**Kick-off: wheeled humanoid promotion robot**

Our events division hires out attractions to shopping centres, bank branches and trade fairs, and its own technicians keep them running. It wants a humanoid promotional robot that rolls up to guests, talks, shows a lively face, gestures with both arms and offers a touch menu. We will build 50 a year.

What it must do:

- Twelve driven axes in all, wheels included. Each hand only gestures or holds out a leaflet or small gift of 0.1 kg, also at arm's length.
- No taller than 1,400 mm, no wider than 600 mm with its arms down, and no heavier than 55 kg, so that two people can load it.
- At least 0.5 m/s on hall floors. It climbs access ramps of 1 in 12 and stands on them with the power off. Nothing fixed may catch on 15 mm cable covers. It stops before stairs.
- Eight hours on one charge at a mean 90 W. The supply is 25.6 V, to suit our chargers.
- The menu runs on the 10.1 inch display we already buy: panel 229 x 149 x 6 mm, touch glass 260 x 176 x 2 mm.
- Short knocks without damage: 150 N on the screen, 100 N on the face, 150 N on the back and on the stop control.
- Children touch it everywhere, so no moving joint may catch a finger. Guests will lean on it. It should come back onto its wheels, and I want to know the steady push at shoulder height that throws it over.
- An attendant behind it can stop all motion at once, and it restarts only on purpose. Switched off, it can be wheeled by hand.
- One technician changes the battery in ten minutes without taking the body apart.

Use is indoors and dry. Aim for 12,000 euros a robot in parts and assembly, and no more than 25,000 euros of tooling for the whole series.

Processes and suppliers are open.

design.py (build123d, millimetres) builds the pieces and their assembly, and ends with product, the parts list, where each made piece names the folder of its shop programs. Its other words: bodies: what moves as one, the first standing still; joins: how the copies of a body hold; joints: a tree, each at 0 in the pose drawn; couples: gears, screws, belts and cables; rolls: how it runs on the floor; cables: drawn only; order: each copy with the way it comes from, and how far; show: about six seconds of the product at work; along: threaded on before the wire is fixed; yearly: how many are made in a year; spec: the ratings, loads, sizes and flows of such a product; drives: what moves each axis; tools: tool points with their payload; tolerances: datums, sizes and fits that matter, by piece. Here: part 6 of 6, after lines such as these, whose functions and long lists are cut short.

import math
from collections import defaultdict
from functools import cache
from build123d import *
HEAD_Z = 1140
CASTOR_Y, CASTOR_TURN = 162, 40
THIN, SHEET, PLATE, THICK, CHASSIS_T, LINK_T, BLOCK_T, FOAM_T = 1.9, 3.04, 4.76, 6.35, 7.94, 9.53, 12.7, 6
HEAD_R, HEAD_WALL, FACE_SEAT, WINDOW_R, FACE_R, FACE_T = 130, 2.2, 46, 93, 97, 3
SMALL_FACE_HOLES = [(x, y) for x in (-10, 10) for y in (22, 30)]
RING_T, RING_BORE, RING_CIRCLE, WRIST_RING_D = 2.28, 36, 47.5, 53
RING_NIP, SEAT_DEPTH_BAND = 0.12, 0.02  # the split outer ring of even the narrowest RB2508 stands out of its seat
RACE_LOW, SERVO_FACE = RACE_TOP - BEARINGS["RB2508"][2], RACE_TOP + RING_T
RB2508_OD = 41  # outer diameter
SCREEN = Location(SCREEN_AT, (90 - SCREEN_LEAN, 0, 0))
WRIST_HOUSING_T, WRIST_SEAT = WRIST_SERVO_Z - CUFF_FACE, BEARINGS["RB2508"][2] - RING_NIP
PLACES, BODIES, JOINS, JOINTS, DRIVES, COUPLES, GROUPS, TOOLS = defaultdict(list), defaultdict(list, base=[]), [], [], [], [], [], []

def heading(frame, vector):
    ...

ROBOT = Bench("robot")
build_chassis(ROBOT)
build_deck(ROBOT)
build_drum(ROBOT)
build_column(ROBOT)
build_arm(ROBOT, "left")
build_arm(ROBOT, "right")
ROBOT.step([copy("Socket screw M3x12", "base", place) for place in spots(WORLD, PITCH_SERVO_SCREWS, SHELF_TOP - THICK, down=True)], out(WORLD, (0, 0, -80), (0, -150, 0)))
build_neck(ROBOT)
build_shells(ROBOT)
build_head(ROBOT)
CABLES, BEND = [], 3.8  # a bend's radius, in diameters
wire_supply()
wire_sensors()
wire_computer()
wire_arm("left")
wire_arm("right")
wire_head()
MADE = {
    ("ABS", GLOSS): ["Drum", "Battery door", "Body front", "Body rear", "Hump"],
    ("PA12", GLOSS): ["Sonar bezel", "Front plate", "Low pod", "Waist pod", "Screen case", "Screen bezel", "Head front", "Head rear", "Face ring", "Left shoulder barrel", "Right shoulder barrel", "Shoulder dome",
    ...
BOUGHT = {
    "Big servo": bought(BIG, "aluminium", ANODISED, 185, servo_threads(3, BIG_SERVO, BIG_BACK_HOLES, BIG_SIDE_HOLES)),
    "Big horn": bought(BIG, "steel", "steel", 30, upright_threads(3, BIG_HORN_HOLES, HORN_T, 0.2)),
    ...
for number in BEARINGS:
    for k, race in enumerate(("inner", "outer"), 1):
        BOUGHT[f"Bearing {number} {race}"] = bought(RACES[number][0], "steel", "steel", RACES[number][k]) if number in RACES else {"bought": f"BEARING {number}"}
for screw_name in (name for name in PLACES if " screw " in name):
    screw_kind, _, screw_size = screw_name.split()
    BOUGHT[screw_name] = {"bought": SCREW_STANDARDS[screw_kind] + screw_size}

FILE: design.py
product = {
    "name": "Mini Ada promotion robot",
    "yearly": 50,
    "pieces": {**{name: {"folder": name.lower().replace(" ", "_"), "material": material, "finish": finish} for (material, finish), names in MADE.items() for name in names}, **BOUGHT},
    "bodies": dict(BODIES),
    "joins": JOINS,
    "joints": JOINTS,
    "couples": COUPLES,
    "drives": DRIVES,
    "tools": TOOLS,
    "rolls": {"along": [0, -1, 0], "wheels": [["left wheel", "Tyre-1"], ["right wheel", "Tyre-2"]]},
    "cables": CABLES,
    "order": GROUPS + ROBOT.steps,
    "tolerances": {  # the depth of each crossed roller bearing's seat; the datums are its mouth, its bore and a screw hole of the servo
        name: {"datums": [[RING_CIRCLE / 2, 0, mouth], [RB2508_OD / 2, 0, (mouth + floor) / 2], [*SMALL_FACE_HOLES[-1], (mouth + floor) / 2]],
               "features": [{"at": [RING_BORE / 2 + 1, 0, floor], "place": SEAT_DEPTH_BAND}]}
        for name, mouth, floor in (("Upper link", LINK_T, RACE_LOW), ("Wrist housing", 0, WRIST_SEAT))},
    "show": [
        {"light": True, "seconds": 0.5},
        {"move": {"roll": 300, "castor swivel": -CASTOR_TURN, "castor wheel": -460, "neck pan": 35}, "seconds": 1.5},
        {"move": {"left shoulder pitch": 85, "left shoulder roll": 15, "left elbow": 80, "neck tilt": -12}, "seconds": 1.5},
        {"move": {"left shoulder roll": 45, "left wrist": 45, "neck pan": 5, "right shoulder pitch": 35, "right elbow": 55, "right wrist": 80}, "seconds": 1},
        {"move": {"left shoulder roll": 15, "left wrist": -40, "neck pan": -45, "neck tilt": 15}, "seconds": 1},
        {"move": {"left shoulder pitch": 30, "left shoulder roll": 40, "left elbow": 55, "left wrist": 80, "right shoulder roll": 40, "neck pan": 5, "neck tilt": -25}, "seconds": 1.5},
        {"move": {joint["name"]: 0 for joint in JOINTS if "range" in joint}, "seconds": 1.5},
    ],
    "spec": {"grams": 45000, "size": [None, None, HEAD_Z + HEAD_R], "volts": 25.6, "watts": 90, "run_hours": 8,
             "loads": [{"on": "Screen bezel-1", "newtons": 150, "way": list(heading(SCREEN, (0, 0, -1)))}, {"on": "Face ring-1", "newtons": 100, "way": [0, 1, 0]},
                       *({"on": name, "newtons": 150, "way": [0, -1, 0]} for name in ("Hump-1", "Control panel-1"))]},  # short knocks on screen, head, back and stop button, which the pieces must bear
}
